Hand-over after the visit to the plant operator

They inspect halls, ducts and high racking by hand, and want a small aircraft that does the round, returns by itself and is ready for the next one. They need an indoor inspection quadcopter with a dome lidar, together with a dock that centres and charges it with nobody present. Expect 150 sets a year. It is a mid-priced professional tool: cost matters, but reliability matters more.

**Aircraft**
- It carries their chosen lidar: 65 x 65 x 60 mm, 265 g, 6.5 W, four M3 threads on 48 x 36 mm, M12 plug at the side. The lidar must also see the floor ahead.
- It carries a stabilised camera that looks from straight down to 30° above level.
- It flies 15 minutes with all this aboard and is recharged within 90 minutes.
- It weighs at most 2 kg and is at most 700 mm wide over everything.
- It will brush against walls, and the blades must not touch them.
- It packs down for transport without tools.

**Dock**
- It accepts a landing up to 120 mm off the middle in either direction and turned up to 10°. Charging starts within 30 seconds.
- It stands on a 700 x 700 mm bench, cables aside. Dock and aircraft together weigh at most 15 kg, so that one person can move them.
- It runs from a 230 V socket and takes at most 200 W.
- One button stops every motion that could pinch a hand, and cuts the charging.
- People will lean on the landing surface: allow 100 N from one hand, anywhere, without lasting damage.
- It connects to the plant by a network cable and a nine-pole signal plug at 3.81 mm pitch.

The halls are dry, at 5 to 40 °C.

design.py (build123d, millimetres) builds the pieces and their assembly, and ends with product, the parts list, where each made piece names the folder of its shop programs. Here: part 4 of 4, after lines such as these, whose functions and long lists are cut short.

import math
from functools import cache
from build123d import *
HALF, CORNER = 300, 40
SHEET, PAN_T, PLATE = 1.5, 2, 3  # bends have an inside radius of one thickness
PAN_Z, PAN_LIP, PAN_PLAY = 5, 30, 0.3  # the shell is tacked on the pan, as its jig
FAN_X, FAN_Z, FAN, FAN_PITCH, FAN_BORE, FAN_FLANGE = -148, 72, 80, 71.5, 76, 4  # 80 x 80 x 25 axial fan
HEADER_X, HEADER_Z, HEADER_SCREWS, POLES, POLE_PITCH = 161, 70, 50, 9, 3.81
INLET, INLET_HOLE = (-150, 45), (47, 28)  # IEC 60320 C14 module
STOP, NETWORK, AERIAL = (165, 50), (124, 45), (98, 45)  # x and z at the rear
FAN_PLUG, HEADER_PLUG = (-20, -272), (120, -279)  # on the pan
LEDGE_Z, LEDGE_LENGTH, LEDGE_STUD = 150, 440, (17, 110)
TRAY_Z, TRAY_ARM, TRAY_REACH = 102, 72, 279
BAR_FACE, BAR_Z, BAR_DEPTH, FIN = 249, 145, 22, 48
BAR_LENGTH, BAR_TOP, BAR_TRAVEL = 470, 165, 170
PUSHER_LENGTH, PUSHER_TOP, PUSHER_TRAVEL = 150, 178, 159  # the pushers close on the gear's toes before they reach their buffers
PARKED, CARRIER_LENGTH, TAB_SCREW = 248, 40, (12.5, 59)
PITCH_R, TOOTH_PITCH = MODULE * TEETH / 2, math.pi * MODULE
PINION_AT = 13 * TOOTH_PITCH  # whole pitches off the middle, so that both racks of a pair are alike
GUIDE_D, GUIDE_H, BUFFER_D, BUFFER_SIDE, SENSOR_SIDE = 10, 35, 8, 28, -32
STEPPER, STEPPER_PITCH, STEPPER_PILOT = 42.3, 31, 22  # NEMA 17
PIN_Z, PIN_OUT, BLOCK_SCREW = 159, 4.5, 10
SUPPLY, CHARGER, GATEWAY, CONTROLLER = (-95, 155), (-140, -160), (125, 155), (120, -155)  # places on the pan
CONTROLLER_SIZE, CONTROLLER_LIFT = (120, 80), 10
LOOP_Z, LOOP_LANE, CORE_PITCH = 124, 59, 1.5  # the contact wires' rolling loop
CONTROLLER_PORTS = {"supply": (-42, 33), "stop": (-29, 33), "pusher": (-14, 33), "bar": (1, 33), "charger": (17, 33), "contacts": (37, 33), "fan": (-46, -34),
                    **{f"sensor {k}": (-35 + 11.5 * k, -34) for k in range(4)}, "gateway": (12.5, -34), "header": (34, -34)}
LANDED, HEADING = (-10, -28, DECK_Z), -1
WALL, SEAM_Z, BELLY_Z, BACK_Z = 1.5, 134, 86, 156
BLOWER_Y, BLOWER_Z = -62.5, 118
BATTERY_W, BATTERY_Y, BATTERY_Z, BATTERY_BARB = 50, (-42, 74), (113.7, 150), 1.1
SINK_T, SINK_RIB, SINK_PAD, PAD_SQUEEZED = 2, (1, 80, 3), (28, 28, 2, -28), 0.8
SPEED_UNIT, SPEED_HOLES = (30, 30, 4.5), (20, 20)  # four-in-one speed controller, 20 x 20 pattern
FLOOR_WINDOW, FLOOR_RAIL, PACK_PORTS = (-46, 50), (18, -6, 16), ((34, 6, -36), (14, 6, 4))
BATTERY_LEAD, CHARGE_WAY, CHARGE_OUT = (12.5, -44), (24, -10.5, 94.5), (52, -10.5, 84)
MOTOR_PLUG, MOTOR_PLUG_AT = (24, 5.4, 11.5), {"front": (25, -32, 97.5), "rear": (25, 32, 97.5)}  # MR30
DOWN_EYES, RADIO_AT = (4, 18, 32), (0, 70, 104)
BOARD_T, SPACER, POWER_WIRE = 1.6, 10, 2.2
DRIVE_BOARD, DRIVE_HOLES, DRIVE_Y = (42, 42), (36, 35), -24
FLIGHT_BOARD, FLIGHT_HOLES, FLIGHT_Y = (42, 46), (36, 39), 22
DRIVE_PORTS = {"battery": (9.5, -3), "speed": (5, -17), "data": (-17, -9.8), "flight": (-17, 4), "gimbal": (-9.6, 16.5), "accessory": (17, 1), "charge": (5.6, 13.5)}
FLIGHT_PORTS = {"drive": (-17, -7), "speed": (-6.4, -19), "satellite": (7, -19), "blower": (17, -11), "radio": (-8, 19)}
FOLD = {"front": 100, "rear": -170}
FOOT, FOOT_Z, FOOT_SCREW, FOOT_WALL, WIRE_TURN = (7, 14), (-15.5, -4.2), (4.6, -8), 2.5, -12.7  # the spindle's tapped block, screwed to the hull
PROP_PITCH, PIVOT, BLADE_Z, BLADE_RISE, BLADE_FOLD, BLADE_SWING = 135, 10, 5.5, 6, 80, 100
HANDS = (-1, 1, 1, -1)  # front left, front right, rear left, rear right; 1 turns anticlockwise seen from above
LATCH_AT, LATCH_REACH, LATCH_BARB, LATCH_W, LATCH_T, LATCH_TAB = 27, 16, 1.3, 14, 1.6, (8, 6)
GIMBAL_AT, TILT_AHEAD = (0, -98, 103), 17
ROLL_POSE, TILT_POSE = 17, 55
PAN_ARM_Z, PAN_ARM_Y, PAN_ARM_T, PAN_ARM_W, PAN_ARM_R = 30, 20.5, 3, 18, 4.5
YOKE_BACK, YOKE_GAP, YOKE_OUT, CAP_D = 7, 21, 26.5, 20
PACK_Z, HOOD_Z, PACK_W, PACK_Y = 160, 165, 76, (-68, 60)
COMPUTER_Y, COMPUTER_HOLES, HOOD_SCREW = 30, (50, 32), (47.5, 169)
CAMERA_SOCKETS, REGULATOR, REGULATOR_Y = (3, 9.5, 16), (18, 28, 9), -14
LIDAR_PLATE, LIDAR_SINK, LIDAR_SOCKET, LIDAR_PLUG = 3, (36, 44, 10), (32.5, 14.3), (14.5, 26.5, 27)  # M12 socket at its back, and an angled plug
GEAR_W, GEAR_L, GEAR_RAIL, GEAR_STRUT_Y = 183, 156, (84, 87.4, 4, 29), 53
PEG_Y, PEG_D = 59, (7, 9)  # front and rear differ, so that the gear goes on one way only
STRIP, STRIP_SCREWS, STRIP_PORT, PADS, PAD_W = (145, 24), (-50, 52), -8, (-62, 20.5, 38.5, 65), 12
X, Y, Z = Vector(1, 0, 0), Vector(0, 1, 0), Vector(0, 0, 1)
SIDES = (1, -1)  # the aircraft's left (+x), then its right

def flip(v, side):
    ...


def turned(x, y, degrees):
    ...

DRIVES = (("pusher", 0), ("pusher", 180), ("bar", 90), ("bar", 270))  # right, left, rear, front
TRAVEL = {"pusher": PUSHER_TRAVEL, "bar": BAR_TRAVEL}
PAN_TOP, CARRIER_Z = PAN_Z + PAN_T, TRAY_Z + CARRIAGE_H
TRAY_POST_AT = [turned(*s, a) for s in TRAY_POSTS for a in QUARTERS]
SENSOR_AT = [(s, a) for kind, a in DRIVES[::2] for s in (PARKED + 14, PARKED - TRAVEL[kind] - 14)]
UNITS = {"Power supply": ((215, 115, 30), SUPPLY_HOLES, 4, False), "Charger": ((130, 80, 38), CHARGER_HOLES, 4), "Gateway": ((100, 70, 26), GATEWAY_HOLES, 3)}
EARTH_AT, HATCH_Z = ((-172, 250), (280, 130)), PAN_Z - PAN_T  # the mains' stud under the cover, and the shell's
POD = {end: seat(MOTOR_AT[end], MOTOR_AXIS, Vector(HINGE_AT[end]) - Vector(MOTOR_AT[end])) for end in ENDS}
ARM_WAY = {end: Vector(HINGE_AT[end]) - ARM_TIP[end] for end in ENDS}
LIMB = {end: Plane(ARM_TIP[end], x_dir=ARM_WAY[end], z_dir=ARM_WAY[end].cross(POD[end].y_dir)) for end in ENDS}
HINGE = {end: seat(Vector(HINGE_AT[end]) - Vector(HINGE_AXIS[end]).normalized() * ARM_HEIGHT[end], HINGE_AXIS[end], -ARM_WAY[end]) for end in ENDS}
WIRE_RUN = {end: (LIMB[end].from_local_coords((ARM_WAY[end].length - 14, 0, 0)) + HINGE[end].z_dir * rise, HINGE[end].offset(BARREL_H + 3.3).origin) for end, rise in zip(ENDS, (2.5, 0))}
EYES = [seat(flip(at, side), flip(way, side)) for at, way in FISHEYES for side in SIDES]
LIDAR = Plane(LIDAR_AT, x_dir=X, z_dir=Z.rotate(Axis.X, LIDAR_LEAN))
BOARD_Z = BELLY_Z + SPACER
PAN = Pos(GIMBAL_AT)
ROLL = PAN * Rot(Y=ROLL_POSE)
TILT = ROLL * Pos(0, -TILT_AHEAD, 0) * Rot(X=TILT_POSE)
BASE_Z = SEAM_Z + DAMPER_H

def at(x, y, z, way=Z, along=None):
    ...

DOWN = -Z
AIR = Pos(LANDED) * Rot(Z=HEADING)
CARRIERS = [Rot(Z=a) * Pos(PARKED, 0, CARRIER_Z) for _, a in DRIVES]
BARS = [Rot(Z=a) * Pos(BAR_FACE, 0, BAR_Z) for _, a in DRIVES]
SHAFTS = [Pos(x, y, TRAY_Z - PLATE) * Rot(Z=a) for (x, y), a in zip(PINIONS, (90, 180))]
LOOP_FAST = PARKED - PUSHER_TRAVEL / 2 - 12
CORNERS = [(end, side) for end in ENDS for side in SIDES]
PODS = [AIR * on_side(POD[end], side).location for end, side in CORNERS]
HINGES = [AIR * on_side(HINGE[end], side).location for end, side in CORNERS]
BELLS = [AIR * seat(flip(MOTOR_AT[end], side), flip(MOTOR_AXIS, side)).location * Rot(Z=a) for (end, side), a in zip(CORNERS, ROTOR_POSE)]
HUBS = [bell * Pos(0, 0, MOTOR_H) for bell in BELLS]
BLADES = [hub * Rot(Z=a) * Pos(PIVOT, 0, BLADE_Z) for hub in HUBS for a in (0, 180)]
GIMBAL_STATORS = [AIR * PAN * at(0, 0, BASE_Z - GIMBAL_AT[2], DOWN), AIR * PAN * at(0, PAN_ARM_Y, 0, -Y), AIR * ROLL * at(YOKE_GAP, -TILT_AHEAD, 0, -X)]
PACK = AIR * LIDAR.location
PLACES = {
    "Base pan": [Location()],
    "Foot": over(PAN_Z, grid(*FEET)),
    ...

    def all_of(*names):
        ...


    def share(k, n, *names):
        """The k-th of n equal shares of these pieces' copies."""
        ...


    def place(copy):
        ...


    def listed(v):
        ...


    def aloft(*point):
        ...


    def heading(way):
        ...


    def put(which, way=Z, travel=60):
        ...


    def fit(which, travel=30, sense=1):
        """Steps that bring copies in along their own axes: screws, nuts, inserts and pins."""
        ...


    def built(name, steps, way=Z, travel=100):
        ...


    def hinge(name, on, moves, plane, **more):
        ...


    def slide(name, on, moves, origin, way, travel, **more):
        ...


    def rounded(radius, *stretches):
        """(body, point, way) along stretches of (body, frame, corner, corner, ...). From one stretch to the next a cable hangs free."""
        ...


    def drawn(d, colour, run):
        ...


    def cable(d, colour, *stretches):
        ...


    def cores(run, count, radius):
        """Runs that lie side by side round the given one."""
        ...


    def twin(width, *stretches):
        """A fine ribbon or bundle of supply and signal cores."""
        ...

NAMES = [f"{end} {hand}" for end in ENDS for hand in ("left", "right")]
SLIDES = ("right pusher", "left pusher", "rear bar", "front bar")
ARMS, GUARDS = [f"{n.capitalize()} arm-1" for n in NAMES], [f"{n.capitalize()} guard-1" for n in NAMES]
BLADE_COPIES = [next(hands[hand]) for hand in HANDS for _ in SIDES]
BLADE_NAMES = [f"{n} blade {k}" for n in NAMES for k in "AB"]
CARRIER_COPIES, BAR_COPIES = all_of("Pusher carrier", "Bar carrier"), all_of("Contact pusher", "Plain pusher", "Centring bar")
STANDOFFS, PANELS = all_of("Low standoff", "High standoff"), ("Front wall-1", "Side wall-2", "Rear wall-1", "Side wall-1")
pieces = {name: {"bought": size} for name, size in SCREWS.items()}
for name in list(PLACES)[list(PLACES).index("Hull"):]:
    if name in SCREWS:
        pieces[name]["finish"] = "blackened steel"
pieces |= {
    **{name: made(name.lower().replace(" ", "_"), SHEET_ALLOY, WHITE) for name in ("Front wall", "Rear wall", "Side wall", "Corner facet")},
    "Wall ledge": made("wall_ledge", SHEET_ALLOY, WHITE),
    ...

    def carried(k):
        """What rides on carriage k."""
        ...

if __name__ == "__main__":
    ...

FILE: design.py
    bodies = {
        "dock": ["Base pan-1"],
        **{name: carried(k) for k, name in enumerate(SLIDES)},
        **{f"{kind} pinion": share(k, 2, "Stepper shaft", "Pinion", "Pinion set screw") for k, kind in enumerate(("pusher", "bar"))},
        "fan": ["Fan wheel-1"],
        "landing gear": all_of("Landing gear", "Contact strip", "Strip screw", "Gear latch") + share(2, 3, "Latch screw"),
        **{f"{n} arm": [ARMS[k], *share(k, 4, "Hinge barrel", "Motor stator", "Motor screw")] for k, n in enumerate(NAMES)},
        **{f"{n} rotor": share(k, 4, "Motor bell", "Hub", "Hub screw", "Blade rivet") for k, n in enumerate(NAMES)},
        **{name: [blade] for name, blade in zip(BLADE_NAMES, BLADE_COPIES)},
        **{f"{hand} guard": [*GUARDS[k::2], f"Waist screw-{k + 1}", *all_of("Latch")[k:4:2], *all_of("Latch screw")[k:4:2]] for k, hand in enumerate(("left", "right"))},
        "pan arm": ["Pan arm-1", *all_of("Cable bush")[1:], *share(0, 3, "Gimbal rotor", "Rotor screw"), *share(1, 3, "Gimbal stator", "Stator screw")],
        "yoke": [*all_of("Yoke", "Yoke cap", "Idler outer ring"), *share(1, 3, "Gimbal rotor", "Rotor screw"), *share(2, 3, "Gimbal stator", "Stator screw")],
        "camera": [*all_of("Camera case", "Camera module", "Camera screw", "Camera bezel", "Camera glass", "Idler pin", "Idler inner ring"), *share(2, 3, "Gimbal rotor", "Rotor screw")],
    }
    taken = {copy for group in bodies.values() for copy in group}
    bodies["fuselage"] = [c for c in all_of(*list(PLACES)[list(PLACES).index("Hull"):]) if c not in taken]

    def joined(which, to, how):
        return [[copy, to, how] for copy in (all_of(which) if isinstance(which, str) else which)]

    # Yoke caps and bezel take an adhesive that peels when warm. Screws in the aircraft's metal threads take thread lock.
    joins = [
        *joined(all_of("Foot", "Fan plug", "Header plug"), "Base pan-1", "glue"), *joined(all_of("Skirt nut", "Hatch nut", "Cover nut") + share(0, 2, "Earth stud"), "Base pan-1", "press"),
        *joined("Board standoff", "Pan hatch-1", "press"), ["Wire wrap-1", CARRIER_COPIES[0], "tie"], ["Wire clamp-1", "Drive tray-1", "glue"],
        *joined("Buffer post", "Drive tray-1", "press"), *[[sleeve, post, "press"] for sleeve, post in zip(all_of("Buffer"), all_of("Buffer post"))],
        ["Fan screen-1", "Fan-1", "glue"], *joined("Deck stud", "Deck-1", "press"), *joined("Header nut", "Front wall-1", "press"),
        *[[f"Corner facet-{k + 1}", PANELS[(k + step) % 4], "weld"] for k in range(4) for step in (0, 1)],  # TIG, ground flush
        *[[f"Wall ledge-{k}", f"Side wall-{k}", "weld"] for k in (1, 2)],  # spot welds
        ["Earth stud-3", "Wall ledge-1", "press"], ["Earth stud-4", "Wall ledge-2", "press"],
        *[[f"Handle-{k}", f"Side wall-{k}", "snap"] for k in (1, 2)], *joined(all_of("Mains inlet", "Network jack"), "Base pan-1", "snap"),
        *[j for k in range(4) for j in joined(share(k, 4, "Tab nut") + STANDOFFS[2 * k:2 * k + 2], CARRIER_COPIES[k], "press")],
        *[j for k in range(2) for j in joined(share(k, 2, "Block insert"), f"Contact block-{k + 1}", "press")], *joined("Contact pin", "Contact block-1", "glue"),
        *joined("Pack insert", "Top shell-1", "press"), *joined(all_of("Front fisheye", "Rear fisheye", "Satellite receiver"), "Top shell-1", "glue"),
        *joined(all_of("Down vision module", "Thermal pad"), "Heat sink-1", "glue"), ["Battery-1", "Top shell-1", "snap"], ["Regulator-1", "Pack tray-1", "glue"],
        *[[f"Hinge barrel-{k + 1}", arm, "glue"] for k, arm in enumerate(ARMS)],  # epoxy on the knurled barrels
        *joined("Wire grommet", "Hull-1", "press"), ["Cable bush-1", "Gimbal base-1", "press"], *joined(all_of("Cable bush")[1:], "Pan arm-1", "press"),
        ["Lidar sink-1", "Lidar plate-1", "glue"],  # thermal epoxy
        *joined(all_of("Motor plug", "Command receiver"), "Hull-1", "glue"),  # foam tape
        *joined("Yoke cap", "Yoke-1", "glue"), ["Idler outer ring-1", "Yoke-1", "glue"], ["Idler inner ring-1", "Idler pin-1", "press"],
        ["Idler pin-1", "Camera case-1", "glue"], ["Camera bezel-1", "Camera case-1", "glue"], ["Camera glass-1", "Camera bezel-1", "glue"],
    ]

    GUARD_OFF, GEAR_OFF, CLIMB = {"left": 250, "right": 300}, 200, 450  # the guards' ends pass over each other once both are off
    UNLATCHED = {"left gear latch": 6, "right gear latch": 6}

    def stowed(k):
        """An arm folds once its guard is off and its blades are laid back; a rear arm needs the landing gear off too."""
        turn = (-ARM_WAY[CORNERS[k][0]] if CORNERS[k][1] > 0 else flip(-ARM_WAY[CORNERS[k][0]], -1))
        bell = Plane(BELLS[k])
        out = math.degrees(math.atan2(heading(turn).dot(bell.y_dir), heading(turn).dot(bell.x_dir)))
        return {f"{NAMES[k].split()[1]} guard": GUARD_OFF[NAMES[k].split()[1]], f"{NAMES[k]} rotor": round(out - 90), BLADE_NAMES[2 * k]: BLADE_FOLD, BLADE_NAMES[2 * k + 1]: -BLADE_FOLD,
                **({**UNLATCHED, "gear release": GEAR_OFF} if k > 1 else {})}

    # The aircraft flies freely
    # Each guard clips on both arms of its side, and comes off with the aircraft in the hand; its slide names the front arm
    # The battery slides out to the rear when its two buttons are pressed
    # The two gear latches lock the fuselage on its pegs; with their tabs pressed, it is lifted off by hand.
    joints = [
        *[slide(name, "dock", name, Plane(CARRIERS[k]).origin, -Plane(CARRIERS[k]).x_dir, TRAVEL[DRIVES[k][0]]) for k, name in enumerate(SLIDES)],
        *[hinge(f"{kind} pinion", "dock", f"{kind} pinion", Plane(SHAFTS[k])) for k, kind in enumerate(("pusher", "bar"))],
        hinge("fan", "dock", "fan", place("Fan wheel-1")),
        slide("flight", "dock", "landing gear", LANDED, Z, CLIMB, loose=True),
        slide("gear release", "landing gear", "fuselage", aloft(0, PEG_Y, BELLY_Z), Z, GEAR_OFF, comes_out=True, after=UNLATCHED, holds_by="hand"),
        *[hinge(f"{n} fold", "fuselage", f"{n} arm", Plane(HINGES[k]), range=sorted((0, CORNERS[k][1] * FOLD[CORNERS[k][0]])), after=stowed(k),
                holds_by=[f"Hinge spindle-{k + 1}", f"Hinge barrel-{k + 1}"]) for k, n in enumerate(NAMES)],
        *[hinge(f"{n} rotor", f"{n} arm", f"{n} rotor", Plane(BELLS[k])) for k, n in enumerate(NAMES)],
        *[hinge(name, f"{NAMES[k // 2]} rotor", name, Plane(BLADES[k]), range=[-BLADE_SWING, BLADE_SWING], holds_by="load") for k, name in enumerate(BLADE_NAMES)],
        *[slide(f"{hand} guard", f"front {hand} arm", f"{hand} guard", Plane(PODS[k]).offset(-5).origin, -Plane(PODS[k]).z_dir, GUARD_OFF[hand], comes_out=True,
                holds_by=[f"Latch-{k + 1}", ARMS[k]]) for k, hand in enumerate(("left", "right"))],
        hinge("gimbal pan", "fuselage", "pan arm", Plane(AIR * PAN * Pos(0, 0, PAN_ARM_Z + 8)), range=[-27, 27]),
        hinge("gimbal roll", "pan arm", "yoke", Plane(AIR * PAN * at(0, PAN_ARM_Y - 4, 0, Y)), range=[-45 - ROLL_POSE, 45 - ROLL_POSE]),
        hinge("gimbal tilt", "yoke", "camera", Plane(AIR * TILT * at(0, 0, 0, -X)), range=[-90 + TILT_POSE, 35 + TILT_POSE]),
    ]

    FEED = math.radians(PITCH_R)  # mm of rack for a degree of the pinion
    couples = [c for k, kind in enumerate(("pusher", "bar")) for c in (
        {"follows": f"{kind} pinion", "drive": SLIDES[2 * k], "ratio": 1 / FEED, "between": [f"Pinion-{k + 1}", f"Rack-{2 * k + 1}"]},
        {"follows": SLIDES[2 * k + 1], "drive": f"{kind} pinion", "ratio": FEED, "between": [f"Rack-{2 * k + 2}", f"Pinion-{k + 1}"]})]

    drives = [
        # At the drivers' 1 A a stepper holds 0.27 N m and runs at 0.18: 30 and 20 N on the 9 mm pitch radius. Sliding the aircraft takes 9 N.
        *[{"joint": SLIDES[2 * k], "by": [f"Stepper-{k + 1}", f"Stepper shaft-{k + 1}"], "rated": 20, "peak": 30, "speed": 30} for k in range(2)],
        {"joint": "fan", "by": ["Fan-1", "Fan wheel-1"], "rated": 0.003, "peak": 0.005, "speed": 18000},
        # 750 rpm a volt is 0.0127 N m an ampere, less 0.4 A of losses. At 1.76 kg a front rotor hovers with 0.090 N m at 7,000 rpm (7.5 A), and a rear one with 0.058 at 5,650 (5.0 A).
        # 13 A gives 0.16 N m at 9,350 rpm, on 14 V: 1.8 times the hover thrust. It turns a front arm toward folding with 0.33 N m, against the hinge's 0.5.
        *[{"joint": f"{n} rotor", "by": [f"Motor stator-{k + 1}", f"Motor bell-{k + 1}"], "rated": 0.109, "peak": 0.16, "speed": 54000} for k, n in enumerate(NAMES)],
        *[{"joint": f"gimbal {axis}", "by": [f"Gimbal stator-{k + 1}", f"Gimbal rotor-{k + 1}"], "rated": 0.01, "peak": 0.02, "speed": 100} for k, axis in enumerate(("pan", "roll", "tilt"))],
    ]

    stops = [
        *[{"joint": name, "at": end, "between": [CARRIER_COPIES[k], f"Buffer-{2 * k + 1 + (end > 0)}"]} for k, name in enumerate(SLIDES) for end in (0, TRAVEL[DRIVES[k][0]])],
        *[{"joint": f"{n} fold", "at": end, "between": [ARMS[k], "Hull-1"]} for k, n in enumerate(NAMES) for end in (0, CORNERS[k][1] * FOLD[CORNERS[k][0]])],
    ]

    DOCK, HULL = ("dock", Location()), ("fuselage", AIR)

    def port(name, high, aside=0):
        """The last two corners of a cable that comes down on the controller."""
        x, y = (a + b for a, b in zip(CONTROLLER, CONTROLLER_PORTS[name]))
        return (x + aside, y, high), (x + aside, y, HATCH_Z + CONTROLLER_LIFT + BOARD_T + 3)

    def terminal(name, k, high):
        """The first two corners of a cable that rises from a unit's terminal."""
        (length, _, top), _, count, *_ = UNITS[name]
        x, y, z = (PLACES[name][0] * Pos(length / 2 - 7, 9.5 * (k - (count - 1) / 2), top - 6)).position
        return (x, y, z), (x, y, high)

    def socket(board, name, high=None):
        """The first two corners of a lead that rises from a socket of the drive or the flight board."""
        (x, y), middle = (DRIVE_PORTS[name], DRIVE_Y) if board == "drive" else (FLIGHT_PORTS[name], FLIGHT_Y)
        return (x, y + middle, BOARD_Z + BOARD_T + 3), (x, y + middle, high or LANE)

    def phase_wires(k):
        """Three wires from a stator, through arm, spindle and hull, to their plug; and three from its socket to the speed controller."""
        end, side = CORNERS[k]
        pod, limb, pivot, (x, y, z) = POD[end], LIMB[end], HINGE[end], MOTOR_PLUG_AT[end]
        z, way, edge = z + MOTOR_PLUG[2] / 2, math.copysign(1, y), SINK_PAD[3] + SPEED_UNIT[1] / 2
        near, far, low = y - way * MOTOR_PLUG[0] / 2, y + way * MOTOR_PLUG[0] / 2, BELLY_Z + 5.5
        local = lambda *p: pivot.from_local_coords(p)
        arm = [pod.from_local_coords((3, 0, 0)), pod.from_local_coords((3, 0, -6.2)), limb.from_local_coords((20, 0, 0)), *WIRE_RUN[end], local(0, 0, 5)]
        hull = [local(0, 0, -5), local(0, 0, WIRE_TURN), local(*((-10, 1.5) if end == "front" else (-13, 0)), WIRE_TURN), (x, far + way * 5, z), (x, far, z)]
        if end == "front":
            tail = [(x, near, z), (x, near + 5.4, z), (x, near + 5.4, low), (SPEED_UNIT[0] / 2, near + 5.4, low)]
        else:
            tail = [(x, near, z), (x, near - 5.5, z), (x, 7.5, low), (x, -2, low), (10.5, -2, low), (10.5, edge, low)]
        handed = lambda points: [flip(p, side) for p in points]
        runs = rounded(5.2, (f"{NAMES[k]} arm", AIR, *handed(arm)), (*HULL, *handed(hull))), rounded(5.2, (*HULL, *handed(tail)))
        return [drawn(1.5, "black", wire) for run in runs for wire in cores(run, 3, 0.88)]

    def contact_wire(k):
        """From a pin down behind the fin, and in a rolling loop under the deck."""
        back, lane = PARKED + CARRIER_LENGTH / 2 + 1 + CORE_PITCH * k, LOOP_LANE + CORE_PITCH * k
        high = PIN_Z + 1.6 * (2 - k) * (k < 2)
        return cable(1.4, ("red", "white", "yellow", "black")[k],
                     (SLIDES[0], Location(), (back, PADS[k] + math.copysign(1.2, FIN - PADS[k]), PIN_Z), (back, FIN, high), (back, FIN, LOOP_Z + 6), (back, lane, LOOP_Z), (PARKED - 8, lane, LOOP_Z)),
                     (*DOCK, (LOOP_FAST, lane, TRAY_Z + 1.5), (205 - 2 * k, lane, TRAY_Z + 1.5), (205 - 2 * k, 82, TRAY_Z + 1.5), (205 - 2 * k, 82, 62 + 2 * k),
                      *port("contacts", 62 + 2 * k, 5.08 * (-1.5, 1.5, 0.5, -0.5)[k])))

    def sensor_cable(k, *drop):
        s, a = SENSOR_AT[k]
        tail = [(*turned(s, SENSOR_SIDE - out, a), TRAY_Z + 2.5) for out in (10, 22)]
        return cable(2.6, "grey", (*DOCK, *tail, *[(*spot, TRAY_Z + 2.5) for spot in drop], (*drop[-1], 72 + 3 * k), *port(f"sensor {k}", 72 + 3 * k)))

    def to_computer(side, lane, k):
        """The last corners of a camera's lead: over the battery's nose, up through the front port, and along the tray to socket k."""
        x, y = side * CAMERA_SOCKETS[k], PACK_PORTS[0][2]
        return [(side * lane, -45, ROOF), (side * lane, y, ROOF), (side * lane, y, 166.5), (side * lane, -6, 166.5), (x, 4, SOCKET_Z), (x, SOCKET_Y, SOCKET_Z)]

    def eye_cables(side):
        front = [EYES[0].offset(-7).origin, (13, -93.5, 141.5), (13, -60, 140), (12, -47, 144)]
        x, y = CAMERA_SOCKETS[0], PACK_PORTS[1][2]
        rear = [EYES[2].offset(-4).origin, EYES[2].offset(-7.2).origin, (26.3, 14.5, 149.2), (22, 14, ROOF), (x, 14, ROOF), (x, y, ROOF), (x, y, SOCKET_Z), (x, SOCKET_Y, SOCKET_Z)]
        return [cable(0.8, "black", (*HULL, *[flip(p, side) for p in front], *to_computer(side, 12, 1))), cable(0.8, "black", (*HULL, *[flip(p, side) for p in rear]))]

    LANE, ROOF, RISER = BATTERY_Z[0] - 3.2, BATTERY_Z[1] + 2.4, FLOOR_WINDOW[0] - 1  # leads run under the battery, rise ahead of it, and run over it
    SOCKET_Y, SOCKET_Z, TOP_Z = COMPUTER_Y - 18, HOOD_Z + 5.3, BOARD_Z + BOARD_T
    PLUG_TAIL = LIDAR.from_local_coords((0, LIDAR_SOCKET[0] + LIDAR_PLUG[1] - 7.5, LIDAR_SOCKET[1] - LIDAR_PLUG[2]))
    ((EX, EY), (SX, SY)), WIRE_Z = EARTH_AT, PAN_TOP + 1.5
    INLET_BACK, SUPPLY_SIDE = HALF - SHEET - PAN_PLAY - 20, SUPPLY[1] + UNITS["Power supply"][0][1] / 2
    POLES_OF = (("red", 1), ("black", -1))
    # Dock. 230 V 1 A, under the mains cover: inlet with fuse and switch -> power supply; earth -> pan stud -> supply; second pan stud -> shell.
    #   24 V 8 A: power supply -> charger (4 A) and controller (fuse 4 A), which feeds the fan, the four end sensors, the gateway and the header.
    #   24 V 3 A through the stop button: two A4988 drivers -> steppers (1 A a phase), and the coil of the charging relay.
    #   17.6 V 5 A: charger -> current sensor -> relay -> a bonded flat cable -> contact pins. 5 V 1 A: the controller's own converter.
    #   The sense pin reads the battery's thermistor, with the relay open, once a minute: it charges from 5 to 40 C, and stops at 0.25 A.
    #   The wake pin is held low, also without mains, and so switches the docked aircraft off; driven high, it switches it on.
    # Aircraft. 15.4 V, 17 A in hover, 27 A in a climb and 45 A at most, in AWG 14 PTFE wire: battery -> the drive board's main switch -> speed controller (4 x 30 A, 2.5 W lost into the belly plate)
    #   -> MR30 plugs -> rotor motors (13 A peak), in AWG 20 through the hinges. The flight board commands it, sets it up and reads each rotor's speed over DShot.
    #   15.4 V 0.3 A: main switch -> fuse 0.75 A -> GH plug (1 A) -> flight board, which holds the switch on in flight and reads the battery's gauge.
    #   15.4 V 0.9 A: main switch -> fuse 1.25 A -> PH plug (2 A) -> pan, roll and tilt motors, in a chain through their hollow shafts.
    #   5 V 0.6 A and 3.3 V 0.3 A: flight board -> blower, command receiver; satellite receiver with compass.
    #   15.4 V 1.7 A: main switch -> fuse 2.5 A -> XH plug (3 A) -> regulator -> 12 V 3 A -> computer and lidar.
    #   Video: the gimbal's camera, the four fisheyes and the down vision module each have a micro-coaxial MIPI lead to the computer, which also powers them.
    #   The camera's lead is threaded endwise through the hollow shafts; its plug is 2.3 x 1 in section.
    #   17.6 V 5 A: pads -> lead -> ideal diode and fuse 7 A on the drive board -> battery. Pads, strip and lead are dead in flight.
    # The dock's cables are tied to its posts every 100 mm; the ties are not drawn
    cables = [
        *[cable(2.4, colour, (*DOCK, *[(INLET[0] + 12 * k, y, z) for y, z in ((INLET_BACK, INLET[1]), (255, INLET[1]), (230, 24), (SUPPLY_SIDE, 24))]))
          for k, colour in enumerate(("brown", "blue"))],
        cable(2.4, "green", (*DOCK, (INLET[0] - 12, INLET_BACK, INLET[1]), (INLET[0] - 12, 266, INLET[1]), (INLET[0] - 6, 266, 26), (INLET[0] - 6, EY, WIRE_Z), (EX + 4.5, EY, WIRE_Z))),
        cable(2.4, "green", (*DOCK, (EX, EY - 4.5, WIRE_Z), (EX, 238, WIRE_Z), (EX, 222, 24), (EX, SUPPLY_SIDE, 24))),
        cable(2.4, "green", (*DOCK, (SX, SY - 4.5, WIRE_Z), (SX, 100, WIRE_Z), (266, 70, WIRE_Z), (266, -70, WIRE_Z), (247, -70, WIRE_Z), (247, 94, WIRE_Z), (260, LEDGE_STUD[1], LEDGE_Z + 6),
                             (HALF - LEDGE_STUD[0] - 4.5, LEDGE_STUD[1], LEDGE_Z + 1.5))),
        *[cable(2.4, colour, (*DOCK, *terminal("Power supply", sign > 0, 46 + 2 * sign), (-30, -30 + 4 * sign, 46 + 2 * sign), *port("supply", 46 + 2 * sign, 2.54 * sign))) for colour, sign in POLES_OF],
        *[cable(2.4, colour, (*DOCK, *terminal("Power supply", 2 + (sign > 0), 64 + 2 * sign), *terminal("Charger", 2 + (sign > 0), 64 + 2 * sign)[::-1])) for colour, sign in POLES_OF],
        *[cable(2.4, colour, (*DOCK, *terminal("Charger", sign > 0, 57 + 2 * sign), *port("charger", 57 + 2 * sign, 2.54 * sign))) for colour, sign in POLES_OF],
        *[cable(2.4, "red", (*DOCK, (STOP[0] + 3 * sign, INLET_BACK - 1, STOP[1]), (STOP[0] + 3 * sign, 255, STOP[1]), (188 + 3 * sign, 235, 50), (188 + 3 * sign, -60, 50), *port("stop", 50, 2.54 * sign)))
          for sign in SIDES],
        cable(4, "black", (*DOCK, (PINION_AT, STEPPER / 2 + 6, 64), (PINION_AT, 44, 64), (PINION_AT, 44, 32), (PINION_AT, -60, 32), *port("pusher", 38))),
        cable(4, "black", (*DOCK, (-STEPPER / 2 - 6, PINION_AT, 64), (-44, PINION_AT, 64), (-44, PINION_AT, 24), (20, -100, 24), *port("bar", 44))),
        sensor_cable(0, (255, -86)), sensor_cable(1, (104, -86)), sensor_cable(2, (86, 255)), sensor_cable(3, (112, 80)),
        *[contact_wire(k) for k in range(4)],
        cable(2.5, "black", (*DOCK, (FAN_X + 22, SHEET + 25 - HALF, FAN_Z - 38), (FAN_X + 22, -250, FAN_Z - 38), (FAN_X, -245, 11), (-200, -245, 11), (-200, FAN_PLUG[1], 11), (FAN_PLUG[0] - 12, FAN_PLUG[1], 11))),
        cable(2.5, "black", (*DOCK, (FAN_PLUG[0] + 12, FAN_PLUG[1], 11), (0, FAN_PLUG[1], 11), (40, -205, 40), *port("fan", 40))),
        cable(5, "grey", (*DOCK, (HEADER_X, 16 - HALF, HEADER_Z), (HEADER_X, -242, HEADER_Z), (205, -242, 12), (258, -242, 12), (258, HEADER_PLUG[1], 12), (HEADER_PLUG[0] + 13, HEADER_PLUG[1], 12))),
        cable(5, "grey", (*DOCK, (HEADER_PLUG[0] - 13, HEADER_PLUG[1], 12), (82, HEADER_PLUG[1], 12), (90, -240, 55), *port("header", 55))),
        cable(4, "grey", (*DOCK, *terminal("Gateway", 0, 57), (200, 110, 57), (200, -205, 42), *port("gateway", 42))),
        cable(5, "blue", (*DOCK, *terminal("Gateway", 1, 52), (NETWORK[0], 240, NETWORK[1]), (NETWORK[0], INLET_BACK, NETWORK[1]))),
        cable(2.8, "black", (*DOCK, *terminal("Gateway", 2, 62), (AERIAL[0], 250, AERIAL[1]), (AERIAL[0], INLET_BACK + 11, AERIAL[1]))),
        # the aircraft
        *[cable(2.2, colour, (*HULL, (sign * BATTERY_LEAD[0], BATTERY_LEAD[1], BATTERY_Z[0]), (sign * BATTERY_LEAD[0], BATTERY_LEAD[1], 106.6),
                              *[(sign * DRIVE_PORTS["battery"][0], DRIVE_Y + DRIVE_PORTS["battery"][1], z) for z in (105, TOP_Z)])) for colour, sign in POLES_OF],
        *[cable(2.2, colour, (*HULL, *[(sign * DRIVE_PORTS["speed"][0], DRIVE_Y + DRIVE_PORTS["speed"][1], z) for z in (BELLY_Z + SINK_PAD[2] + PAD_SQUEEZED + SPEED_UNIT[2], TOP_Z)]))
          for colour, sign in POLES_OF],
        *twin(1, (*HULL, *socket("drive", "data", 105), (-6, -37, 109), (0, BATTERY_LEAD[1], 109), (0, BATTERY_LEAD[1], BATTERY_Z[0]))),
        *[wire for k in range(4) for wire in phase_wires(k)],
        *twin(1.2, (*HULL, *socket("drive", "flight", 106.5), *socket("flight", "drive", 106.5)[::-1])),
        *twin(1, (*HULL, *socket("flight", "speed", 105), (-1, -2, 105), (-1, -2, BELLY_Z + 5.5), (-1, SINK_PAD[3] + SPEED_UNIT[1] / 2, BELLY_Z + 5.5))),
        *twin(1, (*HULL, *socket("flight", "radio", 106), (0, 55, RADIO_AT[2]), (0, RADIO_AT[1] - 3, RADIO_AT[2]))),
        *twin(1, (*HULL, *socket("flight", "satellite"), (1, -7, LANE), (1, -31, LANE), (19.3, -40, LANE), (19.3, RISER, LANE), (19.3, RISER, 128), (-8, -50, 131), (-8, -50, 139), (6, -50, 139),
                  (6, -50, BACK_Z - WALL - 6.05))),
        *twin(1, (*HULL, *socket("flight", "blower", 108.5), (-3, 1, 108.5), (-3, -32, 107), (-3, -50, 99), (8.5, -59, 97), (8.5, -59, BLOWER_Z - 15))),
        *eye_cables(1), *eye_cables(-1),
        cable(1, "black", (*HULL, (-6.5, 14, BELLY_Z + 3), (-28, 14, BELLY_Z + 4.2), (-29.5, -6, 97), (-29.5, -14, LANE), (-24, -34, LANE), (-24, RISER, LANE), (-24, RISER, 140), (-15.5, RISER, 146),
                           *to_computer(-1, 15.5, 2))),
        cable(1, "black", ("camera", AIR * TILT, (7.5, 0, 0), (YOKE_GAP - 3, 0, 0)),
              ("yoke", AIR * ROLL, (YOKE_GAP - 1, -TILT_AHEAD, 0), (25.7, -TILT_AHEAD, 0), (25.2, -12.6, 2.6), (23.3, -7.5, 2.6), (21.9, -1.4, 2.6), (21.9, 1.4, 2.6), (14.4, 7.9, 2.6),
               (11.6, 7.9, 2.6), (8, 5.4, 2.2), (-0.7, 5, -0.7), (-0.7, 12, -0.7)),
              ("pan arm", AIR * PAN, (-0.8, PAN_ARM_Y - 2, 0), (-0.8, 27.4, 0), (-0.8, 27.4, 9), (-10.3, 27, 25.5), (-10.3, 10, 25.5), (-0.8, 0, 25.5), (-0.8, 0, PAN_ARM_Z + 3)),
              (*HULL, (0.8, GIMBAL_AT[1], BASE_Z - 2), (0.8, GIMBAL_AT[1], 151.3), (3, -86, 151.3), (15.5, -70, 151.6), *to_computer(1, 15.5, 2))),
        *twin(1, (*HULL, *socket("drive", "gimbal"), (-20.5, -34, LANE), (-20.5, RISER, LANE), (-20.5, RISER - 2, 138), (-18, -56, 151), (-13, -70, 151),
                  (0, -86, 151.3), (0, GIMBAL_AT[1], 151.3), (0, GIMBAL_AT[1] - 0.8, BASE_Z - 0.5))),
        *twin(1, (*HULL, (0, GIMBAL_AT[1] + 0.8, BASE_Z - 1), (0, GIMBAL_AT[1] + 0.5, BASE_Z - 3)),
              ("pan arm", AIR * PAN, (0, 0, PAN_ARM_Z + 3), (0, 0, 25.5), (10.3, 10, 25.5), (10.3, 27, 25.5), (0, 27.4, 9), (0, 27.4, 0), (0, PAN_ARM_Y - 0.5, -0.8))),
        *twin(1, ("pan arm", AIR * PAN, (0, PAN_ARM_Y - 1, 0.8), (0, PAN_ARM_Y - 3, 0.5)),
              ("yoke", AIR * ROLL, (0, 12, 0), (0, 5.6, 0), (8, 5.8, 4), (11.6, 7.9, 4), (14.4, 7.9, 4), (21.9, 1.4, 4), (21.9, -1.4, 4), (23.3, -7.5, 4), (25.2, -12.6, 4),
               (25.7, -TILT_AHEAD, 0), (YOKE_GAP - 0.5, -TILT_AHEAD, -0.8))),
        *twin(2, (*HULL, *socket("drive", "accessory"), (23.3, -36, LANE), (23.3, RISER + 1, LANE), (23.3, RISER + 2, 138), (0, -44.6, 138), (0, -44.6, 150.4), (0, PACK_PORTS[0][2] + 0.2, 154.6),
                  (0, PACK_PORTS[0][2] + 0.2, 166.4), (0, REGULATOR_Y - REGULATOR[1] / 2, 166.4))),
        *twin(1.6, (*HULL, (6, REGULATOR_Y + REGULATOR[1] / 2, 168), (6, 3, 168), (6, 7.5, 174.5), (6, SOCKET_Y - 1, 174.5))),
        *twin(1.6, (*HULL, PLUG_TAIL + 1.5 * X, PLUG_TAIL + 1.5 * X - 7.3 * LIDAR.z_dir, (14, 16, 189.5), (12, 3, 189.5), (2, -4, 178), (2, -4, PACK_Z + WALL + REGULATOR[2]))),
        cable(2, "blue", (*HULL, PLUG_TAIL - 1.5 * X, PLUG_TAIL - 1.5 * X - 7.3 * LIDAR.z_dir, (-25, COMPUTER_Y - 2, 188.5), (-25, COMPUTER_Y - 2, HOOD_Z + 8))),
        # the charging lead unplugs from the contact strip before the landing gear comes off
        drawn(2.6, "black", rounded(8, (*HULL, *socket("drive", "charge", 111.4), (*CHARGE_WAY[:2], 111.4), CHARGE_WAY, CHARGE_OUT, (40, -5, 67), (42, -5, 60)),
                                    ("landing gear", AIR, (50, -5, 49), (62, STRIP_PORT, 41), (62, STRIP_PORT, 16.5), (GEAR_RAIL[0], STRIP_PORT, 16.5)))),
    ]

    def carrier_steps(k):
        return built(f"carrier {k + 1}", [{"put": [CARRIER_COPIES[k]]}, *fit(share(k, 4, "Tab nut"), 6), *fit(STANDOFFS[2 * k:2 * k + 2], sense=-1)])

    def pusher_steps(k):
        back = Plane(BARS[k]).x_dir
        inside = [{"put": [f"Contact block-{k + 1}"]}, *fit(share(k, 2, "Block insert")), *(fit("Contact pin") if k == 0 else [])]
        return built(f"pusher {k + 1}", [{"put": [BAR_COPIES[k]]}, *built(f"block {k + 1}", inside, back, 40), *fit(share(k, 2, "Block screw"))], -back, 40)

    def arm_steps(k):
        axis, pod = Plane(HINGES[k]).z_dir, Plane(PODS[k]).z_dir
        return built(f"arm {k + 1}", [{"put": [ARMS[k]]}, put(share(k, 4, "Hinge barrel", "Hinge spindle"), -axis, 25),
                                      put(share(k, 4, "Motor stator", "Motor bell"), pod, 30), *fit(share(k, 4, "Motor screw"), 50)], axis, 40)

    def propeller_steps(k):
        """The blades are paired by weight, and the propeller is balanced once it is riveted."""
        blades = [put(blade, place(blade).x_dir, 20) for blade in BLADE_COPIES[2 * k:2 * k + 2]]
        return built(f"propeller {k + 1}", [{"put": [f"Hub-{k + 1}"]}, *blades, *fit(share(k, 4, "Blade rivet"))], Plane(HUBS[k]).z_dir, 40)

    def gimbal_motor(k, sense):
        return [put(share(k, 3, "Gimbal stator", "Gimbal rotor"), Plane(GIMBAL_STATORS[k]).z_dir * sense, 30)]

    camera, yoke = Plane(AIR * TILT), Plane(AIR * ROLL)
    post_screws, tray_posts = all_of("Post screw"), len(TRAY_POST_AT)
    # All fixed wiring is made on the open pan. The bars are closed on a square gauge before their screws are tightened.
    # The shell's earth lead, fan lead and header lead lie in loops on the pan: they are joined, or parted, with the shell raised 220.
    dock_order = [
        {"put": ["Base pan-1"]}, *fit(all_of("Skirt nut", "Hatch nut", "Cover nut")), put(share(0, 2, "Earth stud"), DOWN, 20), put(all_of("Foot"), DOWN, 10),
        *[put(all_of(name)[:2]) for name in ("Earth tag", "Earth washer", "Earth nut")], put(all_of("Power supply", "Charger", "Gateway", "Fan plug", "Header plug")), *fit("Unit screw"),
        *fit(all_of("Mains inlet", "Network jack", "Stop button", "Aerial")), *fit(all_of("Stop button nut", "Aerial nut")), put("Mains cover-1", Z, 80), *fit("Cover screw", 80),
        *built("controller", [{"put": ["Pan hatch-1"]}, *fit("Board standoff", sense=-1), put("Controller board-1"), *fit("Controller screw")], DOWN, 60), *fit("Hatch screw"),
        put(all_of("Tray post")), *fit(post_screws[:tray_posts]),
        *built("drive", [
            {"put": ["Drive tray-1"]}, *fit("Buffer post", sense=-1), *[put(share(k, 2, "Stepper", "Stepper shaft"), DOWN, 40) for k in range(2)], *fit("Stepper screw"),
            put(all_of("Pinion"), Z, 40), *fit("Pinion set screw", 10), *[put(share(k, 4, "Rail", "Carriage"), Z, 40) for k in range(4)], *fit("Rail screw"),
            put(all_of("End sensor", "Wire clamp")), *fit("Sensor screw"), *[step for k in range(4) for step in carrier_steps(k)], *fit("Carrier screw", 80),
            put(share(0, 2, "Rack"), Z, 80), put(share(1, 2, "Rack"), Z, 80), *fit("Rack screw", 60), put(all_of("Rack guide", "Buffer"), Z, 80), *fit("Guide screw", 50),
            {"put": ["Wire wrap-1"], "in_place": "wound"}]),
        *fit(post_screws[tray_posts:2 * tray_posts], 80),
        *built("deck", [{"put": ["Deck-1"]}, *fit("Deck stud", sense=-1), put(all_of("Deck post"), DOWN, 30)], Z, 200), *fit(post_screws[2 * tray_posts:]),
        *pusher_steps(0), *pusher_steps(1), put(all_of("Centring bar")), *fit("Bar screw"),
        *built("shell", [
            {"put": [PANELS[0]]}, put("Corner facet-1", X), put(PANELS[1], X), put("Corner facet-2", Y), put(PANELS[2], Y), put("Corner facet-3", -X), put(PANELS[3], -X),
            put("Corner facet-4", -X - Y), put("Wall ledge-1", X, 40), put("Wall ledge-2", -X, 40), put(share(1, 2, "Earth stud"), DOWN, 20),
            *[{"put": [copy], "path": [[0, 0, 14], [-60, 0, 0], [0, 0, 60]]} for copy in ("Earth tag-3", "Earth washer-3", "Earth nut-3")],
            *fit("Header nut"), put(["Fan-1", "Fan wheel-1"], Y, 40), *fit(all_of("Fan guard", "Fan screen")), *fit("Signal header"), *fit("Header screw"),
            *[put(share(k, 2, "Fan nut"), side * X, 20) for k, side in enumerate(SIDES)], *fit("Fan screw"), *fit("Handle")], Z, 220),
        *fit("Skirt screw"),
    ]
    gimbal_order = [
        {"put": ["Gimbal base-1"]}, put("Cable bush-1"), *gimbal_motor(0, 1), *fit(share(0, 3, "Stator screw")),
        *built("pan arm", [{"put": ["Pan arm-1"]}, *fit(all_of("Cable bush")[1:])], DOWN, 30), *fit(share(0, 3, "Rotor screw"), 50),
        *gimbal_motor(1, 1), *fit(share(1, 3, "Stator screw")), put("Yoke-1", -yoke.y_dir, 40), *fit(share(1, 3, "Rotor screw"), 50),
        *built("camera", [{"put": ["Camera case-1"]}, *gimbal_motor(2, -1),
                          {"put": share(2, 3, "Rotor screw"), "path": [listed(camera.x_dir * -6), listed(camera.y_dir * -50)]},
                          put("Camera module-1", -camera.y_dir, 50), *fit("Camera screw"), put("Camera bezel-1", -camera.y_dir, 20), put("Camera glass-1", -camera.y_dir, 20)], -yoke.y_dir, 60),
        *fit(share(2, 3, "Stator screw")),
        # The pin is pressed flush into its bearing on the bench, with the inner ring on the anvil; the two then slip in through the yoke, with epoxy.
        *built("idler", [{"put": all_of("Idler inner ring", "Idler outer ring")}, *fit("Idler pin", sense=-1)], -camera.x_dir, 30), *fit("Yoke cap"),
    ]
    # The belly plate is wired on the bench, with its boards and the battery socket, and goes in as one. All other leads plug in from above, through the open floor.
    # The satellite receiver has a loop of 60 under the top shell; the cameras' leads pass its ports and plug into the computer before the hood goes on.
    aircraft_order = [
        {"put": ["Hull-1"]},
        *fit("Wire grommet", 10), put("Blower-1"), *fit("Blower screw", 10), {"put": ["Command receiver-1"], "path": [listed(heading((0, -30, 0))), [0, 0, 60]]},
        *[step for k in range(4) for step in arm_steps(k)], *fit("Hinge screw", 20),
        *built("belly", [{"put": ["Heat sink-1"]}, put(all_of("Down vision module", "Thermal pad")), put("Speed controller-1"), *fit("Speed controller screw"), *fit("Board spacer"),
                         put(all_of("Drive board", "Flight board")), *fit("Board screw")], DOWN, 30), *fit("Sink screw"),
        *[{"put": share(k, 4, "Motor plug"), "path": [[0, 0, 10], listed(heading((-6 * side, 0, 0))), [0, 0, 60]]} for k, (_, side) in enumerate(CORNERS)],
        put(all_of("Battery socket", "Socket blade")), *fit("Socket screw"),
        put(all_of("Damper"), Z, 20), {"group": "gimbal", "steps": gimbal_order}, {"put": ["@gimbal"], "path": [[0, 0, 0.5], listed(heading((0, -90, 0)))]}, *fit("Base screw"),
        *built("top", [{"put": ["Top shell-1"]}, *fit("Pack insert"), *fit(all_of("Front fisheye", "Rear fisheye", "Satellite receiver"))]), *fit("Top shell screw"),
        put("Battery-1", heading(Y), 130),
        *built("lidar", [{"put": ["Pack tray-1"]}, put("Regulator-1"),
                         *built("plate", [{"put": ["Lidar plate-1"]}, *fit("Lidar sink", sense=-1)], Plane(PACK).z_dir), put(all_of("Lidar", "Lidar dome"), Plane(PACK).z_dir), *fit("Lidar screw", 60)]),
        *fit("Tray screw", 60), put("Computer-1"), *fit("Computer screw", 40), *fit("Lidar plug"),
        {"put": ["Hood-1"], "path": [listed(Plane(PACK).z_dir * 14), [0, 0, 90]]}, *fit("Hood bolt", 50), *fit("Hood screw"),
        *[step for k in range(4) for step in propeller_steps(k)], *fit("Hub screw"),
        *[step for k in range(2) for step in built(f"guard {k + 1}", [{"put": [GUARDS[k]]}, put(GUARDS[k + 2], Z, 20), *fit([f"Waist screw-{k + 1}"])], -Plane(PODS[k]).z_dir, 100)],
        *built("gear", [{"put": ["Landing gear-1"]}, put("Contact strip-1", heading(X), 20), *fit("Strip screw")], DOWN, 40),
        *[put(latch, -place(latch).y_dir, 15) for latch in all_of("Latch", "Gear latch")], *fit("Latch screw", 15),
    ]

    def spin(turns):
        return {f"{n} rotor": hand * 360 * turns for n, hand in zip(NAMES, HANDS)} | {"fan": 360 * turns}

    product = {
        "name": "Indoor inspection quadcopter on its charging dock",
        "yearly": 150,
        "pieces": pieces, "bodies": bodies, "joins": joins, "joints": joints, "couples": couples, "drives": drives, "stops": stops, "cables": cables,
        "bends": [[f"Latch-{k + 1}", arm] for k, arm in enumerate(ARMS)],
        "limbs": [{"name": name, "of": latch, "box": [[-LATCH_W, -10, 2], [LATCH_W, 2, 30]], "at": listed(place(latch).from_local_coords((0, -LATCH_T / 2, 2))),
                   "axis": listed(place(latch).x_dir), "range": [0, angle]} for (name, angle), latch in zip(UNLATCHED.items(), all_of("Gear latch"))],
        "balances": True,
        "tools": [{"on": "Camera glass-1", "at": listed(place("Camera glass-1").origin), "payload_kg": 0}],  # it carries nothing but its own camera and lidar
        "order": [*dock_order, *built("aircraft", aircraft_order, Z, 200)],
        "show": [
            {"move": spin(1), "seconds": 0.6, "steady": True},
            {"move": {**spin(4), "flight": 240, "gimbal tilt": TILT_POSE - 80, "gimbal roll": -ROLL_POSE}, "seconds": 1.4},
            {"move": {**spin(7), "gimbal pan": 25, "gimbal tilt": TILT_POSE + 15, "rear bar": BAR_TRAVEL, "right pusher": PUSHER_TRAVEL}, "seconds": 1.4},
            {"move": {**spin(10), "gimbal pan": -25, "gimbal tilt": TILT_POSE, "rear bar": 0, "right pusher": 0}, "seconds": 1.2},
            {"move": {**spin(12), "flight": 0, "gimbal pan": 0}, "seconds": 1.2},
            {"move": {"rear bar": 140}, "seconds": 0.8},
            {"move": {"rear bar": 137}, "seconds": 0.2},
            {"move": {"right pusher": 143}, "seconds": 0.8},
        ],
        "spec": {"grams": 13000, "volts": 230, "watts": 200, "run_hours": 0.25},
    }
